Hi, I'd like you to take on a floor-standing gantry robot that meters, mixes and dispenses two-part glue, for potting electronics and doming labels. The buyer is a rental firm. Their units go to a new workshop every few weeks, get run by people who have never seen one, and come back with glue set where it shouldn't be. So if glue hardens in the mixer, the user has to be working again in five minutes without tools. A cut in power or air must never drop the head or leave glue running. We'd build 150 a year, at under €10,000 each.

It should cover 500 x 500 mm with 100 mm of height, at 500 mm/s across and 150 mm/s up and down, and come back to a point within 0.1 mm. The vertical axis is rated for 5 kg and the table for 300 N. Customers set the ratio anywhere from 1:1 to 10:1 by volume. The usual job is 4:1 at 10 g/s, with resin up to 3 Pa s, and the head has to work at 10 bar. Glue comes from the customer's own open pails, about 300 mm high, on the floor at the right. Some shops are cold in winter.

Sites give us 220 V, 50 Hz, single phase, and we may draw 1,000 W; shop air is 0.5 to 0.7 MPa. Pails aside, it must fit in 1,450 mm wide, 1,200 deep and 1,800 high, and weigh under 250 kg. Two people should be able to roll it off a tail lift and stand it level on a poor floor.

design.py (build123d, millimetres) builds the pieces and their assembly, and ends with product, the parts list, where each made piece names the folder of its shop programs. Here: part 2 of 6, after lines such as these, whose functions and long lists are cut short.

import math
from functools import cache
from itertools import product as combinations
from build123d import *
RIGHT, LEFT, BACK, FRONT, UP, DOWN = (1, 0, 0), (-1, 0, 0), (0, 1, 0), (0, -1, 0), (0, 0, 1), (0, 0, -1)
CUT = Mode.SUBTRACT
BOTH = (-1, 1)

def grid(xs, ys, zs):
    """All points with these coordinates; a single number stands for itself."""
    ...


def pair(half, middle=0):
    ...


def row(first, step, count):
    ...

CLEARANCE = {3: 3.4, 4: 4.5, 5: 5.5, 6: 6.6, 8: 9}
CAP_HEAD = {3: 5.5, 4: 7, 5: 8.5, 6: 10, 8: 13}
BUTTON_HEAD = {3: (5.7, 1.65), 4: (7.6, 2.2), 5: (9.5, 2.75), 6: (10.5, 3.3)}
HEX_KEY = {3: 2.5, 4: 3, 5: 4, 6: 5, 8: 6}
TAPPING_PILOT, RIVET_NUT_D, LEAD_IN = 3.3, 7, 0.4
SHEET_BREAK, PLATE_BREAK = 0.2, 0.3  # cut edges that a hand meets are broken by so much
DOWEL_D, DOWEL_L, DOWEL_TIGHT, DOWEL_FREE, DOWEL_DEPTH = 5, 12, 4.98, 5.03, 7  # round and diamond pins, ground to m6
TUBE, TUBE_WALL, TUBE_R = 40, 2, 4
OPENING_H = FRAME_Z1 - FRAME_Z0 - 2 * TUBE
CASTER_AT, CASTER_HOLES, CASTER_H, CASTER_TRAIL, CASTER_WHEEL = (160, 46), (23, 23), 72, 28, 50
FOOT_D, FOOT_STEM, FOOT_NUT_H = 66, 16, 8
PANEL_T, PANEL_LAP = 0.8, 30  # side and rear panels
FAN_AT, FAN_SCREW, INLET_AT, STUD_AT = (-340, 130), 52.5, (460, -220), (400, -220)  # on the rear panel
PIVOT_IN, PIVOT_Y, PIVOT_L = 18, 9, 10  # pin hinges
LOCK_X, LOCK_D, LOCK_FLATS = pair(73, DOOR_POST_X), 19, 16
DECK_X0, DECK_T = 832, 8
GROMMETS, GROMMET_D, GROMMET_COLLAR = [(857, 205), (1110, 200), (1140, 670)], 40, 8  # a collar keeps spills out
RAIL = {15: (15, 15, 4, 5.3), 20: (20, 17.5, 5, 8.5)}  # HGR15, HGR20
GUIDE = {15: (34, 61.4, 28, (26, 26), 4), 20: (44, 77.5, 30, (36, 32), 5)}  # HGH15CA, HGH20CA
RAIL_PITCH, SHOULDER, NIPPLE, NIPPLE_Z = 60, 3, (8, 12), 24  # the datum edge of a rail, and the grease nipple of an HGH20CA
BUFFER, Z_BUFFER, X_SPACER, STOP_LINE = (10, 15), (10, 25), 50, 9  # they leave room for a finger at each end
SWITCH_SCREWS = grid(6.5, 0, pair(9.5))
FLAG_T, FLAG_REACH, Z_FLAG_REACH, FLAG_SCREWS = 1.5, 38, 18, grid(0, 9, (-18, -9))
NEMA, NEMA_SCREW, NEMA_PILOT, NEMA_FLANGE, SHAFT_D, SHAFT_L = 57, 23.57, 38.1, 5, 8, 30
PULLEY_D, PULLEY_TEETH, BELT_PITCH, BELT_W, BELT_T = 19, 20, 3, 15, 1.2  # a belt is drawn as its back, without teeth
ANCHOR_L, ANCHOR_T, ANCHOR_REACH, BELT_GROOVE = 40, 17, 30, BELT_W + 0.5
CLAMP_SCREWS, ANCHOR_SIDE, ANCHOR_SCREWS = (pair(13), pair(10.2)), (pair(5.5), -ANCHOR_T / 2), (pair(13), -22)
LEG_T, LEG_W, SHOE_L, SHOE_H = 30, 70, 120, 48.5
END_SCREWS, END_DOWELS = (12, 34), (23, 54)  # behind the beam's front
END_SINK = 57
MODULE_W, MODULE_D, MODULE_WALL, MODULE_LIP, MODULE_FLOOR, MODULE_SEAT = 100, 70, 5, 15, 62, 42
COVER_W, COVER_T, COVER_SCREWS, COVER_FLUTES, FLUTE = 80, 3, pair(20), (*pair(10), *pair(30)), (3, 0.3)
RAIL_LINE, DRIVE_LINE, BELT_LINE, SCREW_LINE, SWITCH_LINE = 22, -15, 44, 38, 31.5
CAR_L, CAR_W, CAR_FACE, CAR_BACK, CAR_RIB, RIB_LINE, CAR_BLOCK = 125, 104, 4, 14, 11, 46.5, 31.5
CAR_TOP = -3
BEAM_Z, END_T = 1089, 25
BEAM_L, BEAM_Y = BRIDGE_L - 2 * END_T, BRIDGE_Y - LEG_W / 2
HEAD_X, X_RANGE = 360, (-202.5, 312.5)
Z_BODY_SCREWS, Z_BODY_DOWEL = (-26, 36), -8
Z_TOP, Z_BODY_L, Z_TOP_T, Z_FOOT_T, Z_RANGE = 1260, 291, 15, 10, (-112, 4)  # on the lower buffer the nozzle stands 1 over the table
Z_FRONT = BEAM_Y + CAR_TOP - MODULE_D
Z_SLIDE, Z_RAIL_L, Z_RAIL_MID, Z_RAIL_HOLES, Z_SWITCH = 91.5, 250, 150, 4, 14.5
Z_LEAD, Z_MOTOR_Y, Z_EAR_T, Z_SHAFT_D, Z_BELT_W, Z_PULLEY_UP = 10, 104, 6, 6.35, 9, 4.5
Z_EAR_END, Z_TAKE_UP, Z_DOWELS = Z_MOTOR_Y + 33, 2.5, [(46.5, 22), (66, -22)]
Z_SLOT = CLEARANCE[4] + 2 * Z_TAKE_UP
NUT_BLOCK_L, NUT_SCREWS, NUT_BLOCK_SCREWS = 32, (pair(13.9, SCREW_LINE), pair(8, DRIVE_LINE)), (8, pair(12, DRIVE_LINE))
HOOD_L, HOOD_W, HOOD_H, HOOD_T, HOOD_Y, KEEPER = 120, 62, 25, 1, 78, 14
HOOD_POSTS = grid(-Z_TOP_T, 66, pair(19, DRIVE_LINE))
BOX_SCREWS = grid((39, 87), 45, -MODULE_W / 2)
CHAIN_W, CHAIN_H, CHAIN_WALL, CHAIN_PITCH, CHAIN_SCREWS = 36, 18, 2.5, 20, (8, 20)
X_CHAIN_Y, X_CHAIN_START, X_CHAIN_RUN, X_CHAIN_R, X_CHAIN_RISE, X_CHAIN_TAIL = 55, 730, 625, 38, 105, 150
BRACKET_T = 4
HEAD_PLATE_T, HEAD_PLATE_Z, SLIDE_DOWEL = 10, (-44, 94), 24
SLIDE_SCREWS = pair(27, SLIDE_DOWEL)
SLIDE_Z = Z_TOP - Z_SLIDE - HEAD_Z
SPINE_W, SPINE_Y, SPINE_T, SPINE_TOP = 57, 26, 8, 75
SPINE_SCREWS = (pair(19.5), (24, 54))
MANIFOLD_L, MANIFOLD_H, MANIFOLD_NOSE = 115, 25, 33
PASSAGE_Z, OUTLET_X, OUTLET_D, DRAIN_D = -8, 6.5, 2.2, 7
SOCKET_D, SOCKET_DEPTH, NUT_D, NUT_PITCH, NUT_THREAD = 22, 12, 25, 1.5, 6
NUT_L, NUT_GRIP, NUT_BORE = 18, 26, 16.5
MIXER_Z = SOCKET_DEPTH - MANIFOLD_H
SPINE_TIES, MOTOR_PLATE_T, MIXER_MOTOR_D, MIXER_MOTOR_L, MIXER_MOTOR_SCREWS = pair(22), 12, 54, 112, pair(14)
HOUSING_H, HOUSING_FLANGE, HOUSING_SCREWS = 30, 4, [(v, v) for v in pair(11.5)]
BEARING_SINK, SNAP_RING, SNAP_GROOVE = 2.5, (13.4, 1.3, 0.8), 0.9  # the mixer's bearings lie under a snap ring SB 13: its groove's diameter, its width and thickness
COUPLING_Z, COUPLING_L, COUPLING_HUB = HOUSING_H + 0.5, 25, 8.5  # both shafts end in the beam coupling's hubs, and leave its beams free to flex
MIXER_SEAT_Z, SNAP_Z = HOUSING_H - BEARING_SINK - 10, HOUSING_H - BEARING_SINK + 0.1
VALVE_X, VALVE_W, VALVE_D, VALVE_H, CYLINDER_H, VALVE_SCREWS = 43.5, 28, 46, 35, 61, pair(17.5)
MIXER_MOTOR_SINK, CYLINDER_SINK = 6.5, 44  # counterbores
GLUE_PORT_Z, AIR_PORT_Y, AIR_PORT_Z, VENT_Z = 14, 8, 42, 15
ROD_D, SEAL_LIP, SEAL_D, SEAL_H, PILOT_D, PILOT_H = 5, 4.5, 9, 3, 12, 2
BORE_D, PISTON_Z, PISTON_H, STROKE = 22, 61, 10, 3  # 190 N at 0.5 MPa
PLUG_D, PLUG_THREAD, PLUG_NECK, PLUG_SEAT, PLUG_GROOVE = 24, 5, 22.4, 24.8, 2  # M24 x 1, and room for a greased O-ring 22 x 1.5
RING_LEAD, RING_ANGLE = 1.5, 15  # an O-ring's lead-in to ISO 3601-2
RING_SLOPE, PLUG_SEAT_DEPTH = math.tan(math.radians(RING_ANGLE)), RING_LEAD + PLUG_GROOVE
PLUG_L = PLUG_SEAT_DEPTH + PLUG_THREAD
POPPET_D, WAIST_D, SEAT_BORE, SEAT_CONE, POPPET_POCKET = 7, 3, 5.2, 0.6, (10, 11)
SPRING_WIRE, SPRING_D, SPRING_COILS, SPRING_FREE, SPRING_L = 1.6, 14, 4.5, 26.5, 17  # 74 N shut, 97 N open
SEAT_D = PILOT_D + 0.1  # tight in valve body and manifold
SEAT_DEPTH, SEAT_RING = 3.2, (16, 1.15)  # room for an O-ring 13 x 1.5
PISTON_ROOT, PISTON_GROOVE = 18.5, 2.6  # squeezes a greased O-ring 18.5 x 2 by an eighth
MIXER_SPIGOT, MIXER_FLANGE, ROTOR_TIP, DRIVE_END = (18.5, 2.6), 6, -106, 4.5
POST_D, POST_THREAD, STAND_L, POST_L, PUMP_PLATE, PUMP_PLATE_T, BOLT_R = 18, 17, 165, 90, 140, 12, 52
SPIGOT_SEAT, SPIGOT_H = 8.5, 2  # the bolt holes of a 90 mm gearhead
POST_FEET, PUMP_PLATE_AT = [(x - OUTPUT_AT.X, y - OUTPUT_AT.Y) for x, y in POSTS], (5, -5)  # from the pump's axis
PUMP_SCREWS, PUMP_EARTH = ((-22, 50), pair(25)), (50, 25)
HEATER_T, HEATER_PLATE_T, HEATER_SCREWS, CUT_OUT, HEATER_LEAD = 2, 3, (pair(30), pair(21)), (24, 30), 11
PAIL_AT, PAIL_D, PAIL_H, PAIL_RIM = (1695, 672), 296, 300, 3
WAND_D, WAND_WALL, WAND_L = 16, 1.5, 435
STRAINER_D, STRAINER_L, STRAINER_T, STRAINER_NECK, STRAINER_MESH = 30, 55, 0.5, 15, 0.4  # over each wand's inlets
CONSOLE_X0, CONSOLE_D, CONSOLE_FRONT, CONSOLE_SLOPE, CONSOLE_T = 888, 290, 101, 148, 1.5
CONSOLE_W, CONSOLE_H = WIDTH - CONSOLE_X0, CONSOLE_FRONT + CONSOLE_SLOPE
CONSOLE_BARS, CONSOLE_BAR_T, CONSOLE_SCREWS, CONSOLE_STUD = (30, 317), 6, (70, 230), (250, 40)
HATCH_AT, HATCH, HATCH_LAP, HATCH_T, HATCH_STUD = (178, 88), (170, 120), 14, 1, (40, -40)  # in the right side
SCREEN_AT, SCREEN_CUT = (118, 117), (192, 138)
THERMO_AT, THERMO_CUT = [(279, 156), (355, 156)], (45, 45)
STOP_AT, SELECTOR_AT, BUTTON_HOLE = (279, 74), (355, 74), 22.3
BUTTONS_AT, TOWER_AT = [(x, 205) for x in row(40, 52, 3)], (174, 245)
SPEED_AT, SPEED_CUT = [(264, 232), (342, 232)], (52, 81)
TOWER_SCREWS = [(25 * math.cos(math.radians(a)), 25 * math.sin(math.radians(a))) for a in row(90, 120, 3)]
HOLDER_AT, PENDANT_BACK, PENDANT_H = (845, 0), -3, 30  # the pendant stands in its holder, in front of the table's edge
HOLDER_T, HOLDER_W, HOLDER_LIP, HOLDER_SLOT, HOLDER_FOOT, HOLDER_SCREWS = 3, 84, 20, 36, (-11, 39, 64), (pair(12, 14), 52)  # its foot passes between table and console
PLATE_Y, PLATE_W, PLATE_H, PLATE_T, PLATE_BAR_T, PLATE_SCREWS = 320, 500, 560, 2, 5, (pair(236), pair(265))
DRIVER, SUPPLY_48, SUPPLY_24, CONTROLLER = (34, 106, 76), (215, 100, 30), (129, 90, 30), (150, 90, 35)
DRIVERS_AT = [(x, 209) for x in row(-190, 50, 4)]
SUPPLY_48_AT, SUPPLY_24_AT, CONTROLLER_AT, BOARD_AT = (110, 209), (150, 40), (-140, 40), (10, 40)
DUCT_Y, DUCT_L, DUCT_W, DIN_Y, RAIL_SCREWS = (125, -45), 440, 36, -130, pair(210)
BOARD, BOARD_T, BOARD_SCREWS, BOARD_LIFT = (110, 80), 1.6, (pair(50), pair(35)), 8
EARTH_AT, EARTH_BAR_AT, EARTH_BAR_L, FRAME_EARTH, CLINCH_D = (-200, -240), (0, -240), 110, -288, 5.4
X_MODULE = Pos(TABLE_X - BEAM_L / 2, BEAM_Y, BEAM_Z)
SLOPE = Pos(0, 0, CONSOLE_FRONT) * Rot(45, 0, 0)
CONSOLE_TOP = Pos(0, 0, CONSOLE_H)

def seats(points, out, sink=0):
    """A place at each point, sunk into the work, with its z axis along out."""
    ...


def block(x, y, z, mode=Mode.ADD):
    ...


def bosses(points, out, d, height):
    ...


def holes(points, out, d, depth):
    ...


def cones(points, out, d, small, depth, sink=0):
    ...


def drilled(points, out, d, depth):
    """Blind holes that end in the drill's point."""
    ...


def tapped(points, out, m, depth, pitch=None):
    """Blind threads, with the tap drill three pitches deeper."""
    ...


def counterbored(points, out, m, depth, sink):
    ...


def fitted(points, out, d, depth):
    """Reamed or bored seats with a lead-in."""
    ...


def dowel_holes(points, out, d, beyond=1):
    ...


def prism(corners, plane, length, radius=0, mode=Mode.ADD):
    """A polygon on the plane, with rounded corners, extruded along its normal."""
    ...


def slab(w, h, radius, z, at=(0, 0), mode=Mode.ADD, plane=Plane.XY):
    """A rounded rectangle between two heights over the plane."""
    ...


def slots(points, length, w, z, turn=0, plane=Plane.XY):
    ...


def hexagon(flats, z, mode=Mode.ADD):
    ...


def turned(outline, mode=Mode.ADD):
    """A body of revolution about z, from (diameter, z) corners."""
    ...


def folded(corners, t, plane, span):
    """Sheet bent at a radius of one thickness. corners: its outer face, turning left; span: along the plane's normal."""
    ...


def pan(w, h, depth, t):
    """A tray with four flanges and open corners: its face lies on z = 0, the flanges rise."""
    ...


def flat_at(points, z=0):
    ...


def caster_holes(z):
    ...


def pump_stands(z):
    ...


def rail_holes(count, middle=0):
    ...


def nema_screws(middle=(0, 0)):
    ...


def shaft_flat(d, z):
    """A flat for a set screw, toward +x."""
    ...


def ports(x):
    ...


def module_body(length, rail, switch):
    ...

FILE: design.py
def end_block(side):
    """x = 0 meets the beam; side: the way it stands from there."""
    out, leg = (side, 0, 0), side * (END_T - LEG_T / 2)
    with BuildPart() as piece:
        block((0, side * END_T), (COVER_T, MODULE_D), pair(MODULE_W / 2))
        counterbored(ports(side * END_T), out, 5, END_T, 5.5)
        counterbored(grid(leg, END_SCREWS, MODULE_W / 2), UP, 6, MODULE_W, END_SINK)
        dowel_holes(grid(leg, END_DOWELS, -MODULE_W / 2), DOWN, DOWEL_FREE)
        tapped(grid(side * (END_T - 6), COVER_T, COVER_SCREWS), FRONT, 4, 8)
        if side < 0:
            counterbored([(-END_T, BELT_LINE, DRIVE_LINE)], out, 5, END_T, 5.5)  # belt tension screw
    return piece.part


def make_left_end_block():
    return end_block(-1)


def make_right_end_block():
    return end_block(1)


X_COVER_SCREWS, Z_COVER_SCREWS = (6 - END_T, BEAM_L + END_T - 6), (5 - Z_TOP_T, Z_BODY_L + Z_FOOT_T - 5)


def cover(span, screws, flutes=()):
    with BuildPart() as piece:
        block(span, (0, COVER_T), pair(COVER_W / 2))
        for z in flutes:
            block(span, (0, FLUTE[1]), pair(FLUTE[0] / 2, z), CUT)
        holes(grid(screws, 0, COVER_SCREWS), FRONT, CLEARANCE[4], COVER_T)
    return piece.part


def make_beam_cover():
    return cover((-END_T, BEAM_L + END_T), X_COVER_SCREWS, COVER_FLUTES)


def make_z_cover():
    return cover((-Z_TOP_T, Z_BODY_L + Z_FOOT_T), Z_COVER_SCREWS)


def car_screws(y):
    along, across = GUIDE[15][3]
    return [p for x in pair(CAR_BLOCK) for p in grid(pair(along / 2, x), y, pair(across / 2, RAIL_LINE))]


def stop_seats(*sides):
    """Where a carriage's ends take their buffers."""
    return [place for side in sides for place in seats([(side * CAR_L / 2, STOP_LINE, DRIVE_LINE)], (side, 0, 0))]


def carriage(screws, dowel, stops):
    """A plate on two guide blocks, with two ribs that reach out past the cover."""
    block(pair(CAR_L / 2), (CAR_TOP, CAR_BACK), pair(CAR_W / 2))
    block(pair(CAR_L / 2), (CAR_TOP, CAR_FACE), pair(CAR_W / 2 - CAR_RIB), CUT)
    counterbored(car_screws(CAR_FACE), FRONT, 4, CAR_BACK - CAR_FACE, 4.5)
    holes(grid(screws, CAR_TOP, pair(RIB_LINE)), FRONT, 5, CAR_BACK - CAR_TOP)
    dowel_holes(grid(dowel, CAR_TOP, pair(RIB_LINE)), FRONT, DOWEL_TIGHT)
    tapped([Vector(p) + Vector(-CAR_L / 2, 0, SWITCH_LINE) for p in FLAG_SCREWS], LEFT, 3, 6)
    for place in stop_seats(*stops):
        tapped([place.position], Plane(place).z_dir, 4, 9.5)


def x_anchor_screws(y):
    return grid(ANCHOR_SIDE[0], y, DRIVE_LINE - PULLEY_D / 2 + ANCHOR_SIDE[1])


def make_x_carriage():
    with BuildPart() as piece:
        carriage(Z_BODY_SCREWS, Z_BODY_DOWEL, BOTH)
        counterbored(x_anchor_screws(CAR_FACE), FRONT, 4, CAR_BACK - CAR_FACE, 4.5)
    return piece.part


def nut_block_screws(y):
    return grid(NUT_BLOCK_SCREWS[0], y, NUT_BLOCK_SCREWS[1])


def make_z_slide():
    with BuildPart() as piece:
        carriage(SLIDE_SCREWS, SLIDE_DOWEL, [-1])
        counterbored(nut_block_screws(CAR_FACE), FRONT, 5, CAR_BACK - CAR_FACE, 5.5)
    return piece.part


Z_RIBS = pair(RIB_LINE, Z_TOP - BEAM_Z)


def z_dowels(x):
    """They hold both bearing plates in line with the rail; plate and body are reamed together."""
    return [(x, y, z) for y, z in Z_DOWELS]


def make_z_body():
    with BuildPart() as piece:
        module_body(Z_BODY_L, rail_holes(Z_RAIL_HOLES, Z_RAIL_MID), Z_SWITCH)
        holes(grid(Z_RIBS, MODULE_D, Z_BODY_SCREWS), BACK, CLEARANCE[5], 8)
        holes(grid(Z_RIBS, MODULE_SEAT, Z_BODY_SCREWS[1]), FRONT, 11, 10)  # for the screws inside the box
        fitted(grid(Z_RIBS, MODULE_D, Z_BODY_DOWEL), BACK, DOWEL_FREE, 8)
        holes(BOX_SCREWS, DOWN, 4, MODULE_WALL)
        dowel_holes(z_dowels(0), LEFT, DOWEL_TIGHT, 0.3)
        dowel_holes(z_dowels(Z_BODY_L), RIGHT, DOWEL_TIGHT, 0.3)
    return piece.part


def keeper_screws():
    return grid(-Z_TOP_T, SCREW_LINE, pair(KEEPER, DRIVE_LINE))


def make_z_top_plate():
    """Holds the ball screw's fixed bearing pair; the motor hangs under its ear."""
    ear, edge = pair(HOOD_W / 2, DRIVE_LINE), MODULE_W / 2
    with BuildPart() as piece:
        with BuildSketch(Plane.YZ.offset(-Z_TOP_T)) as outline:
            Polygon((COVER_T, -edge), (MODULE_D, -edge), (Z_EAR_END, ear[0]), (Z_EAR_END, ear[1]), (MODULE_D + 20, ear[1]), (MODULE_D, edge), (COVER_T, edge), align=None)
            fillet(outline.vertices().sort_by_distance((MODULE_D + 20, ear[1], 0))[0], 10)
        extrude(amount=Z_TOP_T, dir=RIGHT)
        block((Z_EAR_T - Z_TOP_T, 0), (MODULE_D, Z_EAR_END), pair(edge), CUT)
        counterbored(ports(-Z_TOP_T), LEFT, 5, Z_TOP_T, 5.5)
        holes([(-Z_TOP_T, SCREW_LINE, DRIVE_LINE)], LEFT, 16, Z_TOP_T)
        fitted([(-Z_TOP_T, SCREW_LINE, DRIVE_LINE)], LEFT, 19.01, 12)
        tapped(keeper_screws(), LEFT, 4, 9)
        fitted(z_dowels(0), RIGHT, DOWEL_FREE, Z_TOP_T)
        holes([(-Z_TOP_T, Z_MOTOR_Y, DRIVE_LINE)], LEFT, math.ceil(NEMA_PILOT + 2 * Z_TAKE_UP), Z_EAR_T)  # the motor slides in four slots to tension the belt
        slots(nema_screws((Z_MOTOR_Y, DRIVE_LINE)), Z_SLOT, CLEARANCE[4], (-Z_TOP_T, 0), plane=Plane.YZ)
        tapped(HOOD_POSTS, LEFT, 3, 7)
        tapped(grid(Z_COVER_SCREWS[0], COVER_T, COVER_SCREWS), FRONT, 4, 8)
    return piece.part


FOOT_BUFFER_AT = (0, 10, 0)


def make_z_foot_plate():
    """Holds the ball screw's floating bearing."""
    with BuildPart() as piece:
        block((0, Z_FOOT_T), (COVER_T, MODULE_D), pair(MODULE_W / 2))
        counterbored(ports(Z_FOOT_T), RIGHT, 5, Z_FOOT_T, 5.5)
        holes([(0, SCREW_LINE, DRIVE_LINE)], LEFT, 16, Z_FOOT_T)
        fitted([(0, SCREW_LINE, DRIVE_LINE)], LEFT, 18.98, 6)
        fitted(z_dowels(0), LEFT, DOWEL_FREE, Z_FOOT_T)
        holes([FOOT_BUFFER_AT], LEFT, 4, Z_FOOT_T)
        tapped(grid(Z_COVER_SCREWS[1] - Z_BODY_L, COVER_T, COVER_SCREWS), FRONT, 4, 8)
    return piece.part


def make_nut_block():
    with BuildPart() as piece:
        block(pair(NUT_BLOCK_L / 2), (CAR_BACK, 58), pair(18, DRIVE_LINE))
        fitted([(-NUT_BLOCK_L / 2, SCREW_LINE, DRIVE_LINE)], LEFT, 24.04, NUT_BLOCK_L)
        tapped(grid(-NUT_BLOCK_L / 2, *NUT_SCREWS), LEFT, 4, 10)
        tapped(nut_block_screws(CAR_BACK), FRONT, 5, 10)
    return piece.part


def hood_screws(z):
    return [(y - HOOD_Y, u - DRIVE_LINE, z) for _, y, u in HOOD_POSTS]


def make_belt_hood():
    with BuildPart() as piece:
        pan(HOOD_L, HOOD_W, HOOD_H - 0.5, HOOD_T)
        holes(hood_screws(0), DOWN, CLEARANCE[3], HOOD_T)
    return piece.part


X_BRACKET = Pos(HEAD_X - MODULE_W / 2, Z_FRONT, BEAM_Z + MODULE_W / 2 + X_CHAIN_RISE)


def x_bracket_holes(z):
    end = X_MODULE.position.X + X_CHAIN_START - X_CHAIN_RUN + X_CHAIN_TAIL - X_BRACKET.position.X
    return grid([end - s for s in CHAIN_SCREWS], BEAM_Y + X_CHAIN_Y - Z_FRONT, z)


def make_x_chain_bracket():
    with BuildPart() as piece:
        folded([(0, -80), (0, 0), (-58, 0)], BRACKET_T, Plane.XZ, (-148, -30))
        block((-BRACKET_T, 0), (72, 148), (-80, -30), CUT)
        block((-58, -20), (30, 108), (-BRACKET_T, 0), CUT)
        holes([(0, y, Z_TOP - x - X_BRACKET.position.Z) for x, y, _ in BOX_SCREWS], RIGHT, CLEARANCE[4], BRACKET_T)
        holes(x_bracket_holes(0), UP, 4, BRACKET_T)
    return piece.part


# ================================================================ Mixing head
HEAD_PLATE_Y = SPINE_Y + SPINE_T
MOTOR_PLATE_Z = SPINE_TOP - MOTOR_PLATE_T


def head_plate_screws(y):
    return grid(pair(RIB_LINE), y, [SLIDE_Z - s for s in SLIDE_SCREWS])


def spine_screws(y):
    return grid(SPINE_SCREWS[0], y, SPINE_SCREWS[1])


def make_head_plate():
    with BuildPart() as piece:
        block(pair(CAR_W / 2), (HEAD_PLATE_Y, HEAD_PLATE_Y + HEAD_PLATE_T), HEAD_PLATE_Z)
        holes(head_plate_screws(HEAD_PLATE_Y), FRONT, CLEARANCE[5], HEAD_PLATE_T)
        holes(spine_screws(HEAD_PLATE_Y), FRONT, 5, HEAD_PLATE_T)
        fitted(grid(pair(RIB_LINE), HEAD_PLATE_Y + HEAD_PLATE_T, SLIDE_Z - SLIDE_DOWEL), BACK, DOWEL_FREE, HEAD_PLATE_T)
    return piece.part


def spine_ties(y):
    return grid(SPINE_TIES, y, (-MANIFOLD_H / 2, MOTOR_PLATE_Z + MOTOR_PLATE_T / 2))


def make_head_spine():
    with BuildPart() as piece:
        block(pair(SPINE_W / 2), (SPINE_Y, HEAD_PLATE_Y), (-MANIFOLD_H, SPINE_TOP))
        holes(spine_screws(SPINE_Y), FRONT, CLEARANCE[5], SPINE_T)
        counterbored(spine_ties(HEAD_PLATE_Y), BACK, 4, SPINE_T, 4.5)
    return piece.part


def make_mixer_motor_plate():
    with BuildPart() as piece:
        block(pair(SPINE_W / 2), (-SPINE_Y - 2, SPINE_Y), (MOTOR_PLATE_Z, SPINE_TOP))
        fitted([(0, 0, SPINE_TOP)], UP, 22.04, MOTOR_PLATE_T)
        counterbored(grid(MIXER_MOTOR_SCREWS, MIXER_MOTOR_SCREWS, MOTOR_PLATE_Z), DOWN, 4, MOTOR_PLATE_T, MIXER_MOTOR_SINK)
        tapped(spine_ties(SPINE_Y)[1::2], BACK, 4, 10)
    return piece.part


def make_manifold():
    """Resin and hardener pass through it apart, and meet only in the mixer. The shaft seal lies flush in the wet face, and the room behind it drains to the front."""
    end, nose, front, under = MANIFOLD_L / 2, MANIFOLD_NOSE / 2, -VALVE_D / 2, [(0, 0, -MANIFOLD_H)]
    core, core_depth, drain = NUT_D - NUT_PITCH, NUT_THREAD + 1.6 * NUT_PITCH, -MIXER_Z - SEAL_H - 1
    with BuildPart() as piece:
        with BuildSketch(Plane.XY.offset(-MANIFOLD_H)) as outline:
            Polygon((-end, front), (-nose - 6, front), (-nose, front - 6), (nose, front - 6), (nose + 6, front), (end, front), (end, SPINE_Y), (-end, SPINE_Y), align=None)
            fillet([v for v in outline.vertices() if v.Y == front and abs(v.X) < end], 7)
        extrude(amount=MANIFOLD_H)
        for side in BOTH:
            drilled([(side * end, 0, PASSAGE_Z)], (side, 0, 0), 5, end - OUTLET_X + 0.3)
            holes([(side * end, 0, PASSAGE_Z)], (side, 0, 0), 6, 6)
        holes(grid(pair(VALVE_X), 0, 0), UP, PILOT_D + 0.02, SEAT_DEPTH)
        holes(grid(pair(VALVE_X), 0, 0), UP, *SEAT_RING)
        holes(grid(pair(VALVE_X), 0, 0), UP, *POPPET_POCKET)
        holes([(0, 0, 0)], UP, ROD_D + 0.2, MANIFOLD_H)  # a close land backs the seal's lip
        holes([(0, 0, 0)], UP, DRAIN_D, drain)
        holes([(0, front - 6, 1.5 - drain)], FRONT, 2.5, 3.5 - front)  # weep hole
        fitted([(0, 0, 0)], UP, 16.02, 1.3)
        holes(under, DOWN, SOCKET_D, SOCKET_DEPTH)
        holes(under, DOWN, core, core_depth)
        cones(under, DOWN, SOCKET_D + 1, SOCKET_D, 0.5, core_depth)
        holes(under, DOWN, NUT_D, NUT_THREAD)  # M25 x 1.5
        fitted([(0, 0, MIXER_Z)], DOWN, SEAL_D - 0.04, SEAL_H)
        holes(grid(pair(OUTLET_X), 0, MIXER_Z), DOWN, OUTLET_D, PASSAGE_Z - MIXER_Z - 0.5)
        counterbored(grid(pair(VALVE_X), VALVE_SCREWS, -MANIFOLD_H), DOWN, 4, MANIFOLD_H, 8)
        tapped(flat_at(HOUSING_SCREWS), UP, 3, 7)
        tapped(spine_ties(SPINE_Y)[::2], BACK, 4, 10)
    return piece.part


def make_mixer_housing():
    """Holds two 686 bearings between a shoulder and a snap ring, which takes the glue's thrust on the shaft; its spigot centres it over the shaft seal."""
    top, flange, seat, groove = HOUSING_H, HOUSING_FLANGE, MIXER_SEAT_Z, SNAP_RING[0]
    with BuildPart() as piece:
        turned([(DRAIN_D, -1), (15.4, -1), (16, -0.7), (16, 0), (39, 0), (40, 0.5), (40, flange - 0.5), (39, flange), (22, flange), (22, top - 0.5), (21, top),
                (13.8, top), (12.99, top - 0.4), (12.99, SNAP_Z + SNAP_GROOVE), (groove, SNAP_Z + SNAP_GROOVE), (groove, SNAP_Z), (12.99, SNAP_Z),
                (12.99, seat), (11, seat), (11, seat - 4), (DRAIN_D, seat - 4)])
        holes(flat_at(HOUSING_SCREWS, flange), UP, CLEARANCE[3], flange)
    return piece.part


MIXER_SHAFT_ENDS, MIXER_SHAFT_STEP, MIXER_COLLAR, MIXER_JOURNAL = (MIXER_Z - 14, COUPLING_Z + COUPLING_HUB), MIXER_Z - 3, (MIXER_SEAT_Z - 2, MIXER_SEAT_Z), 5.99
MIXER_SHAFT_FLATS = [(DRIVE_END, (MIXER_SHAFT_ENDS[0], MIXER_SHAFT_ENDS[0] + 10)), (6, (HOUSING_H + 2, MIXER_SHAFT_ENDS[1]))]


def make_mixer_shaft():
    """Hardened, and ground for seal and bearings. Its lower end is a D that slides into the rotor, and passes the seal's lip without cutting it."""
    (low, top), (under, over), step, d = MIXER_SHAFT_ENDS, MIXER_COLLAR, MIXER_SHAFT_STEP, MIXER_JOURNAL
    with BuildPart() as piece:
        turned([(0, low), (DRIVE_END - 1.6, low), (DRIVE_END, low + 0.8), (DRIVE_END, step), (ROD_D, step + 1), (ROD_D, under), (7.6, under), (7.6, over),
                (d, over), (d, top - 0.5), (d - 1, top), (0, top)])
        for flat in MIXER_SHAFT_FLATS:
            shaft_flat(*flat)
    return piece.part


NUT_NECK = NUT_D - 1.6 * NUT_PITCH


def make_mixer_nut():
    """Holds the mixer's flange in the manifold, behind its O-ring; M25 x 1.5, knurled for the hand."""
    grip = -NUT_THREAD - 2
    with BuildPart() as piece:
        turned([(NUT_BORE, 0), (NUT_D - 2, 0), (NUT_D, -1), (NUT_D, -NUT_THREAD), (NUT_NECK, -NUT_THREAD), (NUT_NECK, grip),
                (NUT_GRIP - 1, grip), (NUT_GRIP, grip - 0.5), (NUT_GRIP, 0.5 - NUT_L), (NUT_GRIP - 1, -NUT_L), (NUT_BORE, -NUT_L)])
    return piece.part


def rod_seats(z, out):
    """A pilot for the gland ring and a pocket for the rod seal."""
    holes([(0, 0, z)], out, SEAL_D, PILOT_H + SEAL_H)
    fitted([(0, 0, z)], out, PILOT_D + 0.02, PILOT_H)


def make_valve_body():
    with BuildPart() as piece:
        slab(VALVE_W, VALVE_D, 1, (0, VALVE_H))
        holes([(0, 0, 0)], DOWN, ROD_D + 0.2, VALVE_H)
        holes([(0, 0, 0)], DOWN, 8.5, 22)
        fitted([(0, 0, 0)], DOWN, PILOT_D + 0.02, PILOT_H)
        rod_seats(VALVE_H, UP)
        tapped([(VALVE_W / 2, 0, GLUE_PORT_Z)], RIGHT, 10, 7, 1)  # M10 x 1
        tapped(grid(0, VALVE_SCREWS, 0), DOWN, 4, 10)
        tapped(grid(0, VALVE_SCREWS, VALVE_H), UP, 4, 10)
    return piece.part


def make_valve_cylinder():
    """Air over the piston opens the valve, down to the bore's floor; the spring in the vented pocket under it shuts it.
    The O-rings of piston and plug each enter by a cone that is wider than the ring, and whose edges are tumbled round."""
    top, piston, core = [(0, 0, CYLINDER_H)], VALVE_H + CYLINDER_H - PISTON_Z, CYLINDER_H - AIR_PORT_Z + 3
    with BuildPart() as piece:
        slab(VALVE_W, VALVE_D, 3, (0, CYLINDER_H))
        holes(top, UP, ROD_D + 0.2, CYLINDER_H)
        holes(top, UP, SPRING_D + 1, piston + SPRING_L)
        holes(top, UP, BORE_D, piston + STROKE)
        holes(top, UP, PLUG_D - 1, core)
        cones(top, UP, PLUG_D - 1, BORE_D, (PLUG_D - 1 - BORE_D) / 2 / RING_SLOPE, core)
        holes(top, UP, PLUG_D, PLUG_L + 2)
        holes(top, UP, PLUG_SEAT, PLUG_SEAT_DEPTH)
        cones(top, UP, PLUG_SEAT + 2 * RING_LEAD * RING_SLOPE, PLUG_SEAT, RING_LEAD)
        rod_seats(0, DOWN)
        counterbored(grid(0, VALVE_SCREWS, CYLINDER_H), UP, 4, CYLINDER_H, CYLINDER_SINK)
        holes([(VALVE_W / 2, AIR_PORT_Y, AIR_PORT_Z)], RIGHT, 5, 11)
        holes([(VALVE_W / 2, 0, VENT_Z)], RIGHT, 2, 8)
    return piece.part


def make_valve_seat():
    """Pressed into valve body and manifold, so that no glue passes round it."""
    with BuildPart() as piece:
        turned([(SEAT_BORE + 2 * SEAT_CONE, -SEAT_DEPTH), (SEAT_D - 0.6, -SEAT_DEPTH), (SEAT_D, 0.3 - SEAT_DEPTH), (SEAT_D, PILOT_H), (SEAT_BORE, PILOT_H), (SEAT_BORE, SEAT_CONE - SEAT_DEPTH)])
    return piece.part


def make_gland_ring():
    """Guides the rod, parts its two seals and centres the cylinder on the valve body."""
    bore = ROD_D + 0.06
    with BuildPart() as piece:
        turned([(bore, -PILOT_H), (PILOT_D, -PILOT_H), (PILOT_D, PILOT_H - 0.3), (PILOT_D - 0.6, PILOT_H), (bore + 0.6, PILOT_H), (bore, PILOT_H - 0.3)])
    return piece.part


POPPET_APEX = SEAT_CONE - SEAT_DEPTH + SEAT_BORE / 2
POPPET_RIM, WAIST = POPPET_APEX - POPPET_D / 2, (POPPET_APEX - WAIST_D / 2, PILOT_H + STROKE + 2)


def make_valve_rod():
    """Its head shuts upward against the seat's underside: glue pressure is nearly balanced on it, and as it leaves the glue it sucks 59 mm3 back from the nozzle."""
    top, low = PISTON_Z, POPPET_RIM - 1
    with BuildPart() as piece:
        turned([(0, low), (POPPET_D, low), (POPPET_D, POPPET_RIM), (WAIST_D, WAIST[0]), (WAIST_D, WAIST[1]), (ROD_D, WAIST[1] + 2.5),
                (ROD_D, top), (3, top), (3, top + 1.5), (4, top + 1.5), (4, top + 7.5), (3, top + 8), (0, top + 8)])
        holes([(0, ROD_D / 2, GLUE_PORT_Z)], BACK, 2, ROD_D)  # a pin through the glue port holds the rod while the piston is screwed on
    return piece.part


def spanner_holes(z):
    drilled(grid(pair(6.5), 0, z), UP, 2.5, 4)


def make_valve_piston():
    """Screwed against the rod's shoulder; thread lock holds it and shuts the thread against air."""
    d, (low, high) = BORE_D - 0.1, pair(PISTON_GROOVE / 2, PISTON_H / 2)
    with BuildPart() as piece:
        turned([(4, 0), (d - 1, 0), (d, 0.5), (d, low), (PISTON_ROOT, low), (PISTON_ROOT, high), (d, high), (d, PISTON_H - 0.5), (d - 1, PISTON_H), (4, PISTON_H)])
        spanner_holes(PISTON_H)
    return piece.part


def make_cylinder_plug():
    """Shuts the room over the piston. A collar under its flange keeps the O-ring below the cylinder's lead-in."""
    neck, collar, flange = -PLUG_SEAT_DEPTH, PLUG_SEAT - 0.1, VALVE_W - 1
    with BuildPart() as piece:
        turned([(0, -PLUG_L), (PLUG_D - 1.4, -PLUG_L), (PLUG_D, 0.7 - PLUG_L), (PLUG_D, neck), (PLUG_NECK, neck), (PLUG_NECK, -RING_LEAD),
                (collar, -RING_LEAD), (collar, 0), (flange, 0), (flange, 1.5), (flange - 1, 2), (0, 2)])
        spanner_holes(2)
    return piece.part


def make_valve_spring():
    with BuildPart() as piece:
        bosses([(0, 0, 0)], UP, SPRING_D, SPRING_L)
        holes([(0, 0, 0)], DOWN, SPRING_D - 2 * SPRING_WIRE, SPRING_L)
    return piece.part


# ================================================================ Pump stands and wands
def pillar(length, spigot=0):
    """spigot: the height of a pilot at each end."""
    d = SPIGOT_SEAT - 0.04
    end = [(d - 0.6, -spigot), (d, 0.3 - spigot), (d, 0)] * bool(spigot) + [(POST_D - 1, 0), (POST_D, 0.5)]
    with BuildPart() as piece:
        turned([(0, -spigot), *end, *[(d, length - z) for d, z in end[::-1]], (0, length + spigot)])
        tapped([(0, 0, -spigot)], DOWN, 6, POST_THREAD + spigot)
        tapped([(0, 0, length + spigot)], UP, 6, POST_THREAD + spigot)
    return piece.part


def make_pump_stand():
    return pillar(STAND_L)


def make_motor_post():
    """Its spigots sit in the pump plate and in the gearhead's bolt holes, and so hold the gearhead's shaft on the pump's axis."""
    return pillar(POST_L, SPIGOT_H)

def make_pump_plate():
    with BuildPart() as piece:
        slab(PUMP_PLATE, PUMP_PLATE, 10, (0, PUMP_PLATE_T), PUMP_PLATE_AT)
        fitted([(0, 0, 0)], DOWN, 40.04, PUMP_PLATE_T)
        holes(pump_stands(0) + grid(*PUMP_SCREWS, 0), DOWN, CLEARANCE[6], PUMP_PLATE_T)
        counterbored(flat_at(POST_FEET), DOWN, 6, PUMP_PLATE_T, 6.5)
        fitted(flat_at(POST_FEET, PUMP_PLATE_T), UP, SPIGOT_SEAT, SPIGOT_H + 0.3)
    return piece.part


def pump_screws():
    """One of the four also holds the pump's earth lug."""
    return [(x, y, PUMP_PLATE_T + ((x, y) == PUMP_EARTH)) for x, y in combinations(*PUMP_SCREWS)]


def make_heater_plate():
    """Clamps the heater to the pump's underside and covers it; its screws earth it."""
    with BuildPart() as piece:
        slab(88, 66, 6, (-HEATER_PLATE_T, 0))
        slab(CUT_OUT[0] + 2, CUT_OUT[1] + 2, 2, (-HEATER_PLATE_T, 0), mode=CUT)
        holes(grid(*HEATER_SCREWS, 0), UP, CLEARANCE[4], HEATER_PLATE_T)
    return piece.part


def make_wand():
    with BuildPart() as piece:
        bosses([(0, 0, 0)], UP, WAND_D, WAND_L)
        holes([(0, 0, 0)], DOWN, WAND_D - 2 * WAND_WALL, WAND_L)
        holes(grid(0, WAND_D / 2, (15, 30, 45)), BACK, 6, WAND_D)  # inlets that the pail's floor cannot shut
    return piece.part


def wand_place(way, foot):
    """A wand that stands with its strainer on the pail's floor and leans on its rim."""
    reach, rise, tilt = foot + PAIL_D / 2 + 1, PAIL_H - PAIL_RIM - 1, 0.0
    for _ in range(20):
        lift = STRAINER_D / 2 * math.sin(tilt) + STRAINER_T * math.cos(tilt)
        high = rise - lift
        tilt = math.atan2(reach, high) - math.asin((WAND_D / 2 + PAIL_RIM) / math.hypot(reach, high))
    return Pos(*PAIL_AT, 1 + lift) * Rot(0, 0, way) * Pos(-foot, 0, 0) * Rot(0, math.degrees(tilt), 0)


# ================================================================ Console and electrical plate
def tower_screws(z):
    return [(TOWER_AT[0] + x, TOWER_AT[1] + y, z) for x, y in TOWER_SCREWS]


def bent_console_shell():
    slope, top, through = Plane(SLOPE), Plane(CONSOLE_TOP), (-CONSOLE_T, 0)
    with BuildPart() as piece:
        folded([(CONSOLE_D, 0), (CONSOLE_D, CONSOLE_H), (CONSOLE_SLOPE, CONSOLE_H), (0, CONSOLE_FRONT), (0, 0)], CONSOLE_T, Plane.YZ, (0, CONSOLE_W))
        slab(*SCREEN_CUT, 0, through, SCREEN_AT, CUT, slope)
        for at in THERMO_AT:
            slab(*THERMO_CUT, 0, through, at, CUT, slope)
        holes([slope.from_local_coords(at) for at in (STOP_AT, SELECTOR_AT)], slope.z_dir, BUTTON_HOLE, CONSOLE_T)
        for at in SPEED_AT:
            slab(*SPEED_CUT, 0, through, at, CUT, top)
        holes(flat_at(BUTTONS_AT, CONSOLE_H), UP, BUTTON_HOLE, CONSOLE_T)
        holes(flat_at([TOWER_AT], CONSOLE_H), UP, 12, CONSOLE_T)
        holes(tower_screws(CONSOLE_H), UP, CLEARANCE[4], CONSOLE_T)
        holes([(CONSOLE_STUD[0], CONSOLE_D, CONSOLE_STUD[1])], BACK, CLEARANCE[4], CONSOLE_T)  # earth stud, kept free of paint
    return piece.part


def make_console_shell():
    """Its two outer rims are dressed off with a flap disc once the sides are welded in."""
    with BuildPart() as piece:
        add(bent_console_shell())
        faces = piece.faces()
        outside = [f for f in faces.filter_by(GeomType.CYLINDER) if abs(f.radius - 2 * CONSOLE_T) < 0.01]
        outside += [f for f in faces if f.area > CONSOLE_W * CONSOLE_FRONT / 2 and any(e in bend.edges() for bend in outside for e in f.edges())]
        chamfer([e for f in outside for e in f.edges() if abs(e.center().X - CONSOLE_W / 2) > CONSOLE_W / 2 - 0.01], PLATE_BREAK)
    return piece.part


def console_side():
    t, shift = CONSOLE_T, CONSOLE_T * math.tan(math.radians(22.5))
    prism([(t, 0), (CONSOLE_D - t, 0), (CONSOLE_D - t, CONSOLE_H - t), (CONSOLE_SLOPE + shift, CONSOLE_H - t), (t, CONSOLE_FRONT - shift)], Plane.XY, t, t)


def make_console_side():
    with BuildPart() as piece:
        console_side()
    return piece.part


def hatch_screws(z):
    return grid(pair((HATCH[0] + HATCH_LAP) / 2), pair(HATCH[1] / 2 - 10), z)


def make_hatch_side():
    """Through its opening a hand reaches the instruments' terminals."""
    with BuildPart() as piece:
        console_side()
        slab(*HATCH, 8, (0, CONSOLE_T), HATCH_AT, CUT)
        holes([Vector(p) + Vector(HATCH_AT) for p in hatch_screws(0)], DOWN, TAPPING_PILOT, CONSOLE_T)
    return piece.part


def make_hatch():
    with BuildPart() as piece:
        slab(HATCH[0] + 2 * HATCH_LAP, HATCH[1] + 2 * HATCH_LAP, 6, (0, HATCH_T))
        holes(hatch_screws(0), DOWN, 5.5, HATCH_T)
        holes(flat_at([HATCH_STUD]), DOWN, CLEARANCE[4], HATCH_T)  # earth stud, kept free of paint
    return piece.part


def make_console_bar():
    with BuildPart() as piece:
        slab(24, CONSOLE_D - 2 * CONSOLE_T, 1, (0, CONSOLE_BAR_T), (0, CONSOLE_D / 2))
        holes(grid(0, CONSOLE_SCREWS, 0), DOWN, 6, CONSOLE_BAR_T)
    return piece.part


def make_pendant_holder():
    """Its foot lies on the deck. The pendant stands on two prongs, behind their lips, and its plug hangs between them."""
    reach, (left, right, back) = PENDANT_H - PENDANT_BACK + 1.5 + HOLDER_T, HOLDER_FOOT
    with BuildPart() as piece:
        folded([(-reach, HOLDER_LIP), (-reach, 0), (back, 0)], HOLDER_T, Plane.YZ, pair(HOLDER_W / 2))
        for x in ((-HOLDER_W / 2, left), (right, HOLDER_W / 2)):
            block(x, (PENDANT_BACK, back), (0, HOLDER_T), CUT)
        block(pair(HOLDER_SLOT / 2), (-reach, PENDANT_BACK - 6), (0, HOLDER_LIP), CUT)
        holes(grid(*HOLDER_SCREWS, 0), DOWN, CLEARANCE[4], HOLDER_T)
        chamfer(piece.edges().group_by(Axis.Z)[-1], SHEET_BREAK)
    return piece.part


def unit_screws(z):
    """Two screws for each unit that has fixing ears."""
    units = [(at, DRIVER) for at in DRIVERS_AT] + [(SUPPLY_48_AT, SUPPLY_48), (SUPPLY_24_AT, SUPPLY_24), (CONTROLLER_AT, CONTROLLER)]
    return [(x, y + side * (size[1] / 2 + 5), z) for (x, y), size in units for side in BOTH]


def board_screws(z):
    return [Vector(p) + Vector(BOARD_AT) for p in grid(*BOARD_SCREWS, z)]


def make_plate_bar():
    with BuildPart() as piece:
        slab(24, OPENING_H + TUBE, 1, (0, PLATE_BAR_T))
        holes(grid(0, PLATE_SCREWS[1], 0), DOWN, 5, PLATE_BAR_T)
        holes([(0, FRAME_EARTH, 0)], DOWN, 4, PLATE_BAR_T)  # the frame's earth, kept free of paint
    return piece.part


def earth_bar_screws(z):
    return grid(pair(EARTH_BAR_L / 2 + 6, EARTH_BAR_AT[0]), EARTH_BAR_AT[1], z)


def clinch_nuts(z):
    return unit_screws(z) + grid(RAIL_SCREWS, (*DUCT_Y, DIN_Y), z) + earth_bar_screws(z) + flat_at([EARTH_AT], z)


def make_electrical_plate():
    with BuildPart() as piece:
        slab(PLATE_W, PLATE_H, 3, (-PLATE_T, 0))
        holes(grid(*PLATE_SCREWS, 0), UP, 6, PLATE_T)
        holes(clinch_nuts(0), UP, CLINCH_D, PLATE_T)
        holes(board_screws(0), UP, 4.2, PLATE_T)
    return piece.part


def make_interface_board():
    """Switches the four air valves and the Z brake, and feeds the home switches."""
    with BuildPart() as piece:
        slab(*BOARD, 0, (0, BOARD_T))
        holes(grid(*BOARD_SCREWS, 0), DOWN, 3.2, BOARD_T)
    return piece.part


# ================================================================ Standard parts
def shank(m, length):
    return [(0, -length), (0.8 * m, -length), (m, 0.1 * m - length)]


@cache
def cap_screw(m, length):
    with BuildPart() as piece:
        turned([*shank(m, length), (m, 0), (CAP_HEAD[m], 0), (CAP_HEAD[m], m), (0, m)])
        hexagon(HEX_KEY[m], (0.45 * m, m), CUT)
    return piece.part


@cache
def button_screw(m, length):
    d, h = BUTTON_HEAD[m]
    with BuildPart() as piece:
        turned([*shank(m, length), (m, 0), (d, 0), (d, 0.15 * h), (0.85 * d, 0.55 * h), (0.5 * d, h), (0, h)])
        hexagon(0.6 * m, (0.35 * h, h), CUT)
    return piece.part


@cache
def countersunk_screw(m, length):
    with BuildPart() as piece:
        turned([*shank(m, length), (m, -0.62 * m), (2.24 * m, 0), (0, 0)])
        hexagon(0.6 * m, (-0.4 * m, 0), CUT)
    return piece.part


@cache
def set_screw(m, length):
    with BuildPart() as piece:
        turned([*shank(m, length), (m, 0), (0, 0)])
        hexagon(m / 2, (-0.4 * length, 0), CUT)
    return piece.part


@cache
def tapping_screw():
    with BuildPart() as piece:
        turned([(0, -9.5), (2.6, -9.5), (4.2, -8), (4.2, 0), (8, 0), (8, 1.4), (5, 3), (0, 3)])
        block(pair(2), pair(0.4), (1.4, 3), CUT)
        block(pair(0.4), pair(2), (1.4, 3), CUT)
    return piece.part


@cache
def shoulder_screw():
    with BuildPart() as piece:
        turned([*shank(5, PIVOT_L + 9.5), (5, -PIVOT_L), (6, -PIVOT_L), (6, 0), (10, 0), (10, 4.5), (0, 4.5)])
        hexagon(3, (2, 4.5), CUT)
    return piece.part


@cache
def nut(m, flats, h):
    with BuildPart() as piece:
        hexagon(flats, (0, h))
        holes([(0, 0, 0)], DOWN, m, h)
    return piece.part


@cache
def ring(bore, d, h):
    """Washers and shims; lip seals, rivet nuts and standoffs are drawn as such rings too"""
    with BuildPart() as piece:
        bosses([(0, 0, 0)], UP, d, h)
        holes([(0, 0, 0)], DOWN, bore, h)
    return piece.part


@cache
def lock_nut():
    """ISO 10511 M4."""
    with BuildPart() as piece:
        hexagon(7, (0, 3.2))
        turned([(0, 3.2), (6.6, 3.2), (5.6, 5), (0, 5)])
        holes([(0, 0, 0)], DOWN, 4, 5)
    return piece.part


@cache
def clinch_nut():
    with BuildPart() as piece:
        turned([(4, -0.9), (CLINCH_D, -0.9), (CLINCH_D, 0), (7.9, 0), (7.9, 2), (4, 2)])
    return piece.part


@cache
def clinch_stud():
    with BuildPart() as piece:
        turned([(0, 0), (4, 0), (4, 9.5), (3.1, 10), (0, 10)])
    return piece.part


@cache
def dowel(length=DOWEL_L):
    with BuildPart() as piece:
        turned([(0, 0), (DOWEL_D - 0.6, 0), (DOWEL_D, 0.5), (DOWEL_D, length - 0.5), (DOWEL_D - 0.6, length), (0, length)])
    return piece.part


@cache
def diamond_pin():
    """The second pin of each pair: its upper half bears only toward +x and -x."""
    with BuildPart() as piece:
        add(dowel())
        for side in BOTH:
            prism([(-3.2, 0), (0, side * 1.9), (3.2, 0), (3.2, side * 3), (-3.2, side * 3)], Plane.XY.offset(DOWEL_L / 2), DOWEL_L / 2, mode=CUT)
    return piece.part


@cache
def e_clip():
    with BuildPart() as piece:
        bosses([(0, 0, 0)], UP, 11, 0.7)
        holes([(0, 0, 0)], DOWN, 5, 0.7)
        block((0, 6), pair(2.1), (0, 0.7), CUT)
    return piece.part


def circlip():
    """DIN 471, for a shaft of 6."""
    with BuildPart() as piece:
        bosses([(0, 0, 0)], UP, 8.2, 0.7)
        slab(3, 5, 1, (0, 0.7), (4, 0))
        holes([(0, 0, 0)], DOWN, 5.7, 0.7)
        block((0, 6), pair(0.4), (0, 0.7), CUT)
    return piece.part


def snap_ring():
    """SB 13, for a bore; it has no lugs, and so clears the shaft."""
    d, w, t = SNAP_RING
    with BuildPart() as piece:
        add(ring(d - 2 * w, d, t))
        block((0, d), pair(2), (0, t), CUT)
    return piece.part


@cache
def o_ring(bore, cord):
    with BuildPart() as piece:
        Torus((bore + cord) / 2, cord / 2)
    return piece.part


BEARINGS = {608: (8, 12.5, 22, 7), 626: (6, 10.2, 19, 6), 686: (6, 8.2, 13, 5), 698: (8, 11.5, 19, 6)}  # bore, inner ring, outside, width


def inner_ring(number):
    """A sealed ball bearing is drawn as its two rings"""
    bore, shoulder, _, width = BEARINGS[number]
    return ring(bore, shoulder, width)


def outer_ring(number):
    _, shoulder, outside, width = BEARINGS[number]
    return ring(shoulder + 0.1, outside, width)


@cache
def buffer(d, h):
    with BuildPart() as piece:
        turned([*shank(4, 8), (4, 0), (d, 0), (d, h - 1), (d - 2, h), (0, h)])
    return piece.part


@cache
def stop_spacer(length):
    with BuildPart() as piece:
        hexagon(7, (0, length))
        bosses([(0, 0, 0)], DOWN, 4, 8)
        holes([(0, 0, length)], UP, 4, 10)
    return piece.part


@cache
def hood_post():
    with BuildPart() as piece:
        hexagon(5.5, (0, HOOD_H - HOOD_T))
        bosses([(0, 0, 0)], DOWN, 3, 6)
        holes([(0, 0, HOOD_H - HOOD_T)], UP, 3, 8)
    return piece.part


@cache
def grommet(d):
    with BuildPart() as piece:
        turned([(d - 4, GROMMET_COLLAR), (d + 4, GROMMET_COLLAR), (d + 4, 0), (d, 0), (d, -DECK_T), (d + 1.2, -DECK_T), (d - 1, -DECK_T - 2), (d - 4, -DECK_T - 2)])
    return piece.part


@cache
def cable_clip(d=5, tab=10):
    """A P-clip. Its tab lies on z = 0; the lead runs along y."""
    with BuildPart() as piece:
        bosses([(0, -5, d / 2 + 1)], BACK, d + 2, 10)
        block((0, tab + 5), pair(5), (0, 2))
        holes([(0, 5, d / 2 + 1)], BACK, d, 10)
        holes([(tab, 0, 0)], DOWN, CLEARANCE[4], 2)
    return piece.part


# ================================================================ Bought: cabinet fittings
@cache
def levelling_foot():
    with BuildPart() as piece:
        turned([(0, 0), (FOOT_D, 0), (FOOT_D, 7), (FOOT_D - 10, 13), (26, 21), (FOOT_STEM, 23), (FOOT_STEM, 110), (0, 110)])
        hexagon(22, (23, 34))
    return piece.part


CASTER_AXLE = (CASTER_TRAIL, 0, CASTER_WHEEL / 2 - CASTER_H)


@cache
def caster_fork():
    x, _, z = CASTER_AXLE
    with BuildPart() as piece:
        slab(62, 62, 6, (-2.5, 0))
        bosses([(0, 0, -2.5)], DOWN, 44, 11)
        for y in (-12.5, 15):
            prism([(-17, -12), (17, -12), (x + 11, z + 2), (x + 3, z - 11), (x - 12, z - 5), (-17, -26)], Plane.XZ.offset(-y), 2.5, 3)
        bosses([(x, -18, z)], BACK, 8, 36)
        block((16, 58), pair(15), (-20, -16))  # brake pedal
        holes(caster_holes(0), UP, 7, 2.5)
    return piece.part


@cache
def caster_wheel():
    with BuildPart() as piece:
        Cylinder(CASTER_WHEEL / 2, 22)
        fillet(piece.edges().filter_by(GeomType.CIRCLE), 4)
        holes([(0, 0, 11)], UP, 8.1, 22)
        holes([(0, 0, 11)], UP, 34, 2)
        holes([(0, 0, -11)], DOWN, 34, 2)
    return piece.part


@cache
def lock_barrel():
    """Locks face +z; the door's face is z = 0."""
    with BuildPart() as piece:
        bosses([(0, 0, 0)], DOWN, LOCK_D, TUBE - 0.5)
        for side in BOTH:
            block((side * LOCK_FLATS / 2, side * LOCK_D), pair(LOCK_D), (-TUBE, 0), CUT)
        turned([(0, 0), (24, 0), (24, 1.5), (19, 5), (0, 5)])
        holes([(0, 0, 5)], UP, 12.1, TUBE + 5)
        holes([(0, 0, 5)], UP, 15.1, 3)
    return piece.part


@cache
def lock_plug():
    """With its key, the key ring and the spare key."""
    with BuildPart() as piece:
        turned([(0, -TUBE - 0.1), (12, -TUBE - 0.1), (12, 2), (15, 2), (15, 5), (0, 5)])
        block(pair(3.5), pair(3.5), (-TUBE - 2.5, -TUBE))
        holes([(0, 0, -TUBE - 2.5)], DOWN, 4, 10)
        block(pair(1), pair(4), (5, 12))
        bosses([(-1, 0, 20)], RIGHT, 21, 2)
        with Locations((0, -15, 24)):
            Torus(11, 1)
        bosses([(0, -32, 23)], UP, 19, 2)
        block(pair(3.5), (-68, -38), (23, 25))
    return piece.part


@cache
def lock_cam():
    with BuildPart() as piece:
        slab(76, 17, 8, (0, 2.5), (28, 0))
        block(pair(3.55), pair(3.55), (0, 2.5), CUT)
    return piece.part


def fan():
    with BuildPart() as piece:
        slab(120, 120, 6, (0, 25))
        holes([(0, 0, 0)], DOWN, 114, 25)
        bosses([(0, 0, 2)], UP, 44, 23)
        block(pair(58), pair(3), (22, 25))
        with Locations((0, 0, 11)), PolarLocations(37, 7):
            Box(36, 26, 1.5, rotation=(35, 0, 0))
        holes(grid(pair(FAN_SCREW), pair(FAN_SCREW), 0), DOWN, 4.4, 25)  # plain holes on the standard 105 square
    return piece.part


def barbs(w, h, panel):
    """Catches on two sides of a body w wide, behind a panel whose face is z = 0."""
    for side in BOTH:
        prism([(side * (w / 2 - 1), -panel), (side * (w / 2 + 0.7), -panel), (side * (w / 2 - 1), -panel - 8)], Plane.XZ.offset(-h / 2), h)


def mains_inlet():
    with BuildPart() as piece:
        slab(38, 30, 2, (0, 3))
        slab(31.8, 23.8, 1, (-24, 0))
        barbs(31.8, 8, PANEL_T)
        slab(28, 20, 3, (-15, 3), mode=CUT)
        for x, y in ((-6.5, -3), (6.5, -3), (0, 4)):
            block(pair(2.5, x), pair(1, y), (-15, -2))
    return piece.part


# ================================================================ Bought: guides and drives
@cache
def profile_rail(size, length, count):
    w, h, m, sink = RAIL[size]
    with BuildPart() as piece:
        half = [(w / 2, 0), (w / 2, 0.35 * h), (w / 2 - 2, 0.5 * h), (w / 2 - 2, 0.62 * h), (w / 2, 0.75 * h), (w / 2, h)]
        prism([*half, *[(-y, z) for y, z in half[::-1]]], Plane.YZ.offset(-length / 2), length)
        counterbored(grid(rail_holes(count), 0, h), UP, m, h, sink)
    return piece.part


@cache
def guide_block(size):
    (w, h, _, _), (wide, length, top, (along, across), m) = RAIL[size], GUIDE[size]
    with BuildPart() as piece:
        block(pair(length / 2 - 11), pair(wide / 2), (4.5, top))
        block(pair(length / 2), pair(wide / 2 - 0.5), (4.5, top - 0.8))  # end caps with wipers
        half = [(w / 2 + 0.03, 0), (w / 2 + 0.03, 0.35 * h), (w / 2 - 1.95, 0.5 * h), (w / 2 - 1.95, 0.62 * h), (w / 2 + 0.03, 0.75 * h), (w / 2 + 0.03, h + 0.03)]
        prism([*half, *[(-y, z) for y, z in half[::-1]]], Plane.YZ.offset(-length / 2), length, mode=CUT)
        holes(grid(pair(along / 2), pair(across / 2), top), UP, m, m + 1)
        if size == 20:
            bosses([(length / 2, 0, NIPPLE_Z)], RIGHT, *NIPPLE)
    return piece.part


@cache
def stepper_case(length, d=SHAFT_D, brake=0):
    """NEMA 23; the flange's face is z = 0."""
    with BuildPart() as piece:
        slab(NEMA, NEMA, 4, (-length, 0))
        for x, y in nema_screws():
            slab(14, 14, 4, (-length, -NEMA_FLANGE), (1.08 * x, 1.08 * y), CUT)
        bosses([(0, 0, 0)], UP, NEMA_PILOT, 1.6)
        if brake:
            bosses([(0, 0, -length)], DOWN, 55, brake)
        holes(flat_at(nema_screws()), UP, 5, NEMA_FLANGE)
        holes([(0, 0, 1.6)], UP, d + 0.1, length + 1.6)
        holes([(0, 0, -11.9)], UP, 38.4, length - 23.8)
    return piece.part


@cache
def stepper_rotor(length, d=SHAFT_D, out=SHAFT_L, rear=0):
    with BuildPart() as piece:
        bosses([(0, 0, out)], DOWN, d, out + length + rear - 2 * (not rear))
        bosses([(0, 0, -12)], DOWN, 38, length - 24)
        shaft_flat(d, (8, out))
        if rear:
            shaft_flat(d, (-length - rear, -length - 8))
    return piece.part


@cache
def pulley(bore, belt, hub, m):
    with BuildPart() as piece:
        bosses([(0, 0, hub + 1)], UP, PULLEY_D, belt + 1)
        with Locations((0, 0, hub + 1)), PolarLocations(PULLEY_D / 2 - 0.2, PULLEY_TEETH):
            Cylinder(0.9, belt + 1, align=(Align.CENTER, Align.CENTER, Align.MIN), mode=CUT)
        bosses([(0, 0, 0)], UP, 18, hub)
        bosses(grid(0, 0, (hub, hub + belt + 2)), UP, 25, 1)
        holes([(0, 0, 0)], DOWN, bore, hub + belt + 3)
        holes([(9, 0, hub / 2)], RIGHT, m, 9)
    return piece.part


@cache
def belt(centres, w):
    """From a pulley at the origin to one on +x. The Y and X belts are cut to length and end in their clamps; they are drawn endless"""
    with BuildPart() as piece:
        with BuildSketch():
            with Locations((centres / 2, 0)):
                SlotCenterToCenter(centres, PULLEY_D + 2 * BELT_T)
                SlotCenterToCenter(centres, PULLEY_D, mode=CUT)
        extrude(amount=w / 2, both=True)
    return piece.part


@cache
def clamp_plate():
    with BuildPart() as piece:
        slab(ANCHOR_L, 28, 1, (0, 5))
        holes(grid(row(-18, BELT_PITCH, 13), 8, 0), BACK, 1.9, 16)
        holes(grid(*CLAMP_SCREWS, 0), DOWN, 3, 5)
    return piece.part


@cache
def shaft_coupling():
    """Two hubs and a spider, drawn as one"""
    with BuildPart() as piece:
        turned([(SHAFT_D, 0), (25, 0), (25, 8), (24, 8), (24, 17), (25, 17), (25, 25), (SHAFT_D, 25)])
        holes(grid(12.5, 0, (4, 21)), RIGHT, 4, 12.5)
    return piece.part


@cache
def beam_coupling(lower, upper):
    with BuildPart() as piece:
        bosses([(0, 0, 0)], UP, 20, COUPLING_L)
        holes([(0, 0, 0)], DOWN, lower, COUPLING_L)
        if upper > lower:
            holes([(0, 0, COUPLING_L)], UP, upper, COUPLING_L / 2)
        holes(grid(10, 0, (4, 21)), RIGHT, 4, 10)
        for k, z in enumerate(row(9.5, 2, 4)):
            block(pair(11), (-11, 6) if k % 2 else (-6, 11), pair(0.25, z), CUT)
    return piece.part


def ball_screw():
    """12 x 10, with machined ends; z = 0 is the top plate's face. Drawn without its ball track"""
    low, seat = -Z_TOP_T - Z_BODY_L, 7.99
    with BuildPart() as piece:
        turned([(0, low - 8.5), (5, low - 8.5), (5.99, low - 8), (5.99, low - 6.9), (5.7, low - 6.9), (5.7, low - 6.1), (5.99, low - 6.1), (5.99, low + 0.5), (9, low + 0.5), (9, low + 3), (12, low + 3), (12, -18), (11, -18), (11, -12), (seat, -12), (seat, -0.5),
                (8, -0.5), (8, Z_PULLEY_UP), (Z_SHAFT_D, Z_PULLEY_UP), (Z_SHAFT_D, 22), (0, 22)])
        shaft_flat(Z_SHAFT_D, (Z_PULLEY_UP + 0.5, 22))
    return piece.part


def ball_nut():
    with BuildPart() as piece:
        bosses([(0, 0, 0)], UP, 40, 8)
        block(pair(20), pair(15), (0, 8), Mode.INTERSECT)
        bosses([(0, 0, 0)], DOWN, 24, NUT_BLOCK_L)
        holes([(0, 0, 8)], UP, 12.06, NUT_BLOCK_L + 8)
        holes([(y - SCREW_LINE, z - DRIVE_LINE, 8) for y, z in combinations(*NUT_SCREWS)], UP, CLEARANCE[4], 8)
    return piece.part


@cache
def home_switch():
    """A fork light barrier on y = 0, which stands toward -y."""
    with BuildPart() as piece:
        block((-3.2, 10), (-3, 0), pair(12.7))
        block(pair(3.2), (-15, 0), pair(6.7))
        block(pair(3.2), (-15, -6), pair(2.5), CUT)
        holes(SWITCH_SCREWS, BACK, CLEARANCE[3], 3)
    return piece.part


def chain_path(run, radius, rise, tail):
    """The middle line of a cable chain: out along +x, round the bend and back at the height rise."""
    z, kink = CHAIN_H / 2, 60
    with BuildLine(mode=Mode.PRIVATE) as path:
        if rise == 2 * radius:
            Line((0, z), (run, z))
            ThreePointArc((run, z), (run + radius, z + radius), (run, z + rise))
            Line((run, z + rise), (run - tail, z + rise))
        else:
            turn = math.radians(162)
            top = Vector(run + radius * math.sin(turn), z + radius * (1 - math.cos(turn)))
            knee = top + Vector(1 / math.tan(turn), 1) * (z + rise - top.Y)
            Line((0, z), (run, z))
            ThreePointArc((run, z), (run + radius, z + radius), top)
            FilletPolyline(top, knee, (run - tail, z + rise), radius=kink)
    return Wire(path.edges())
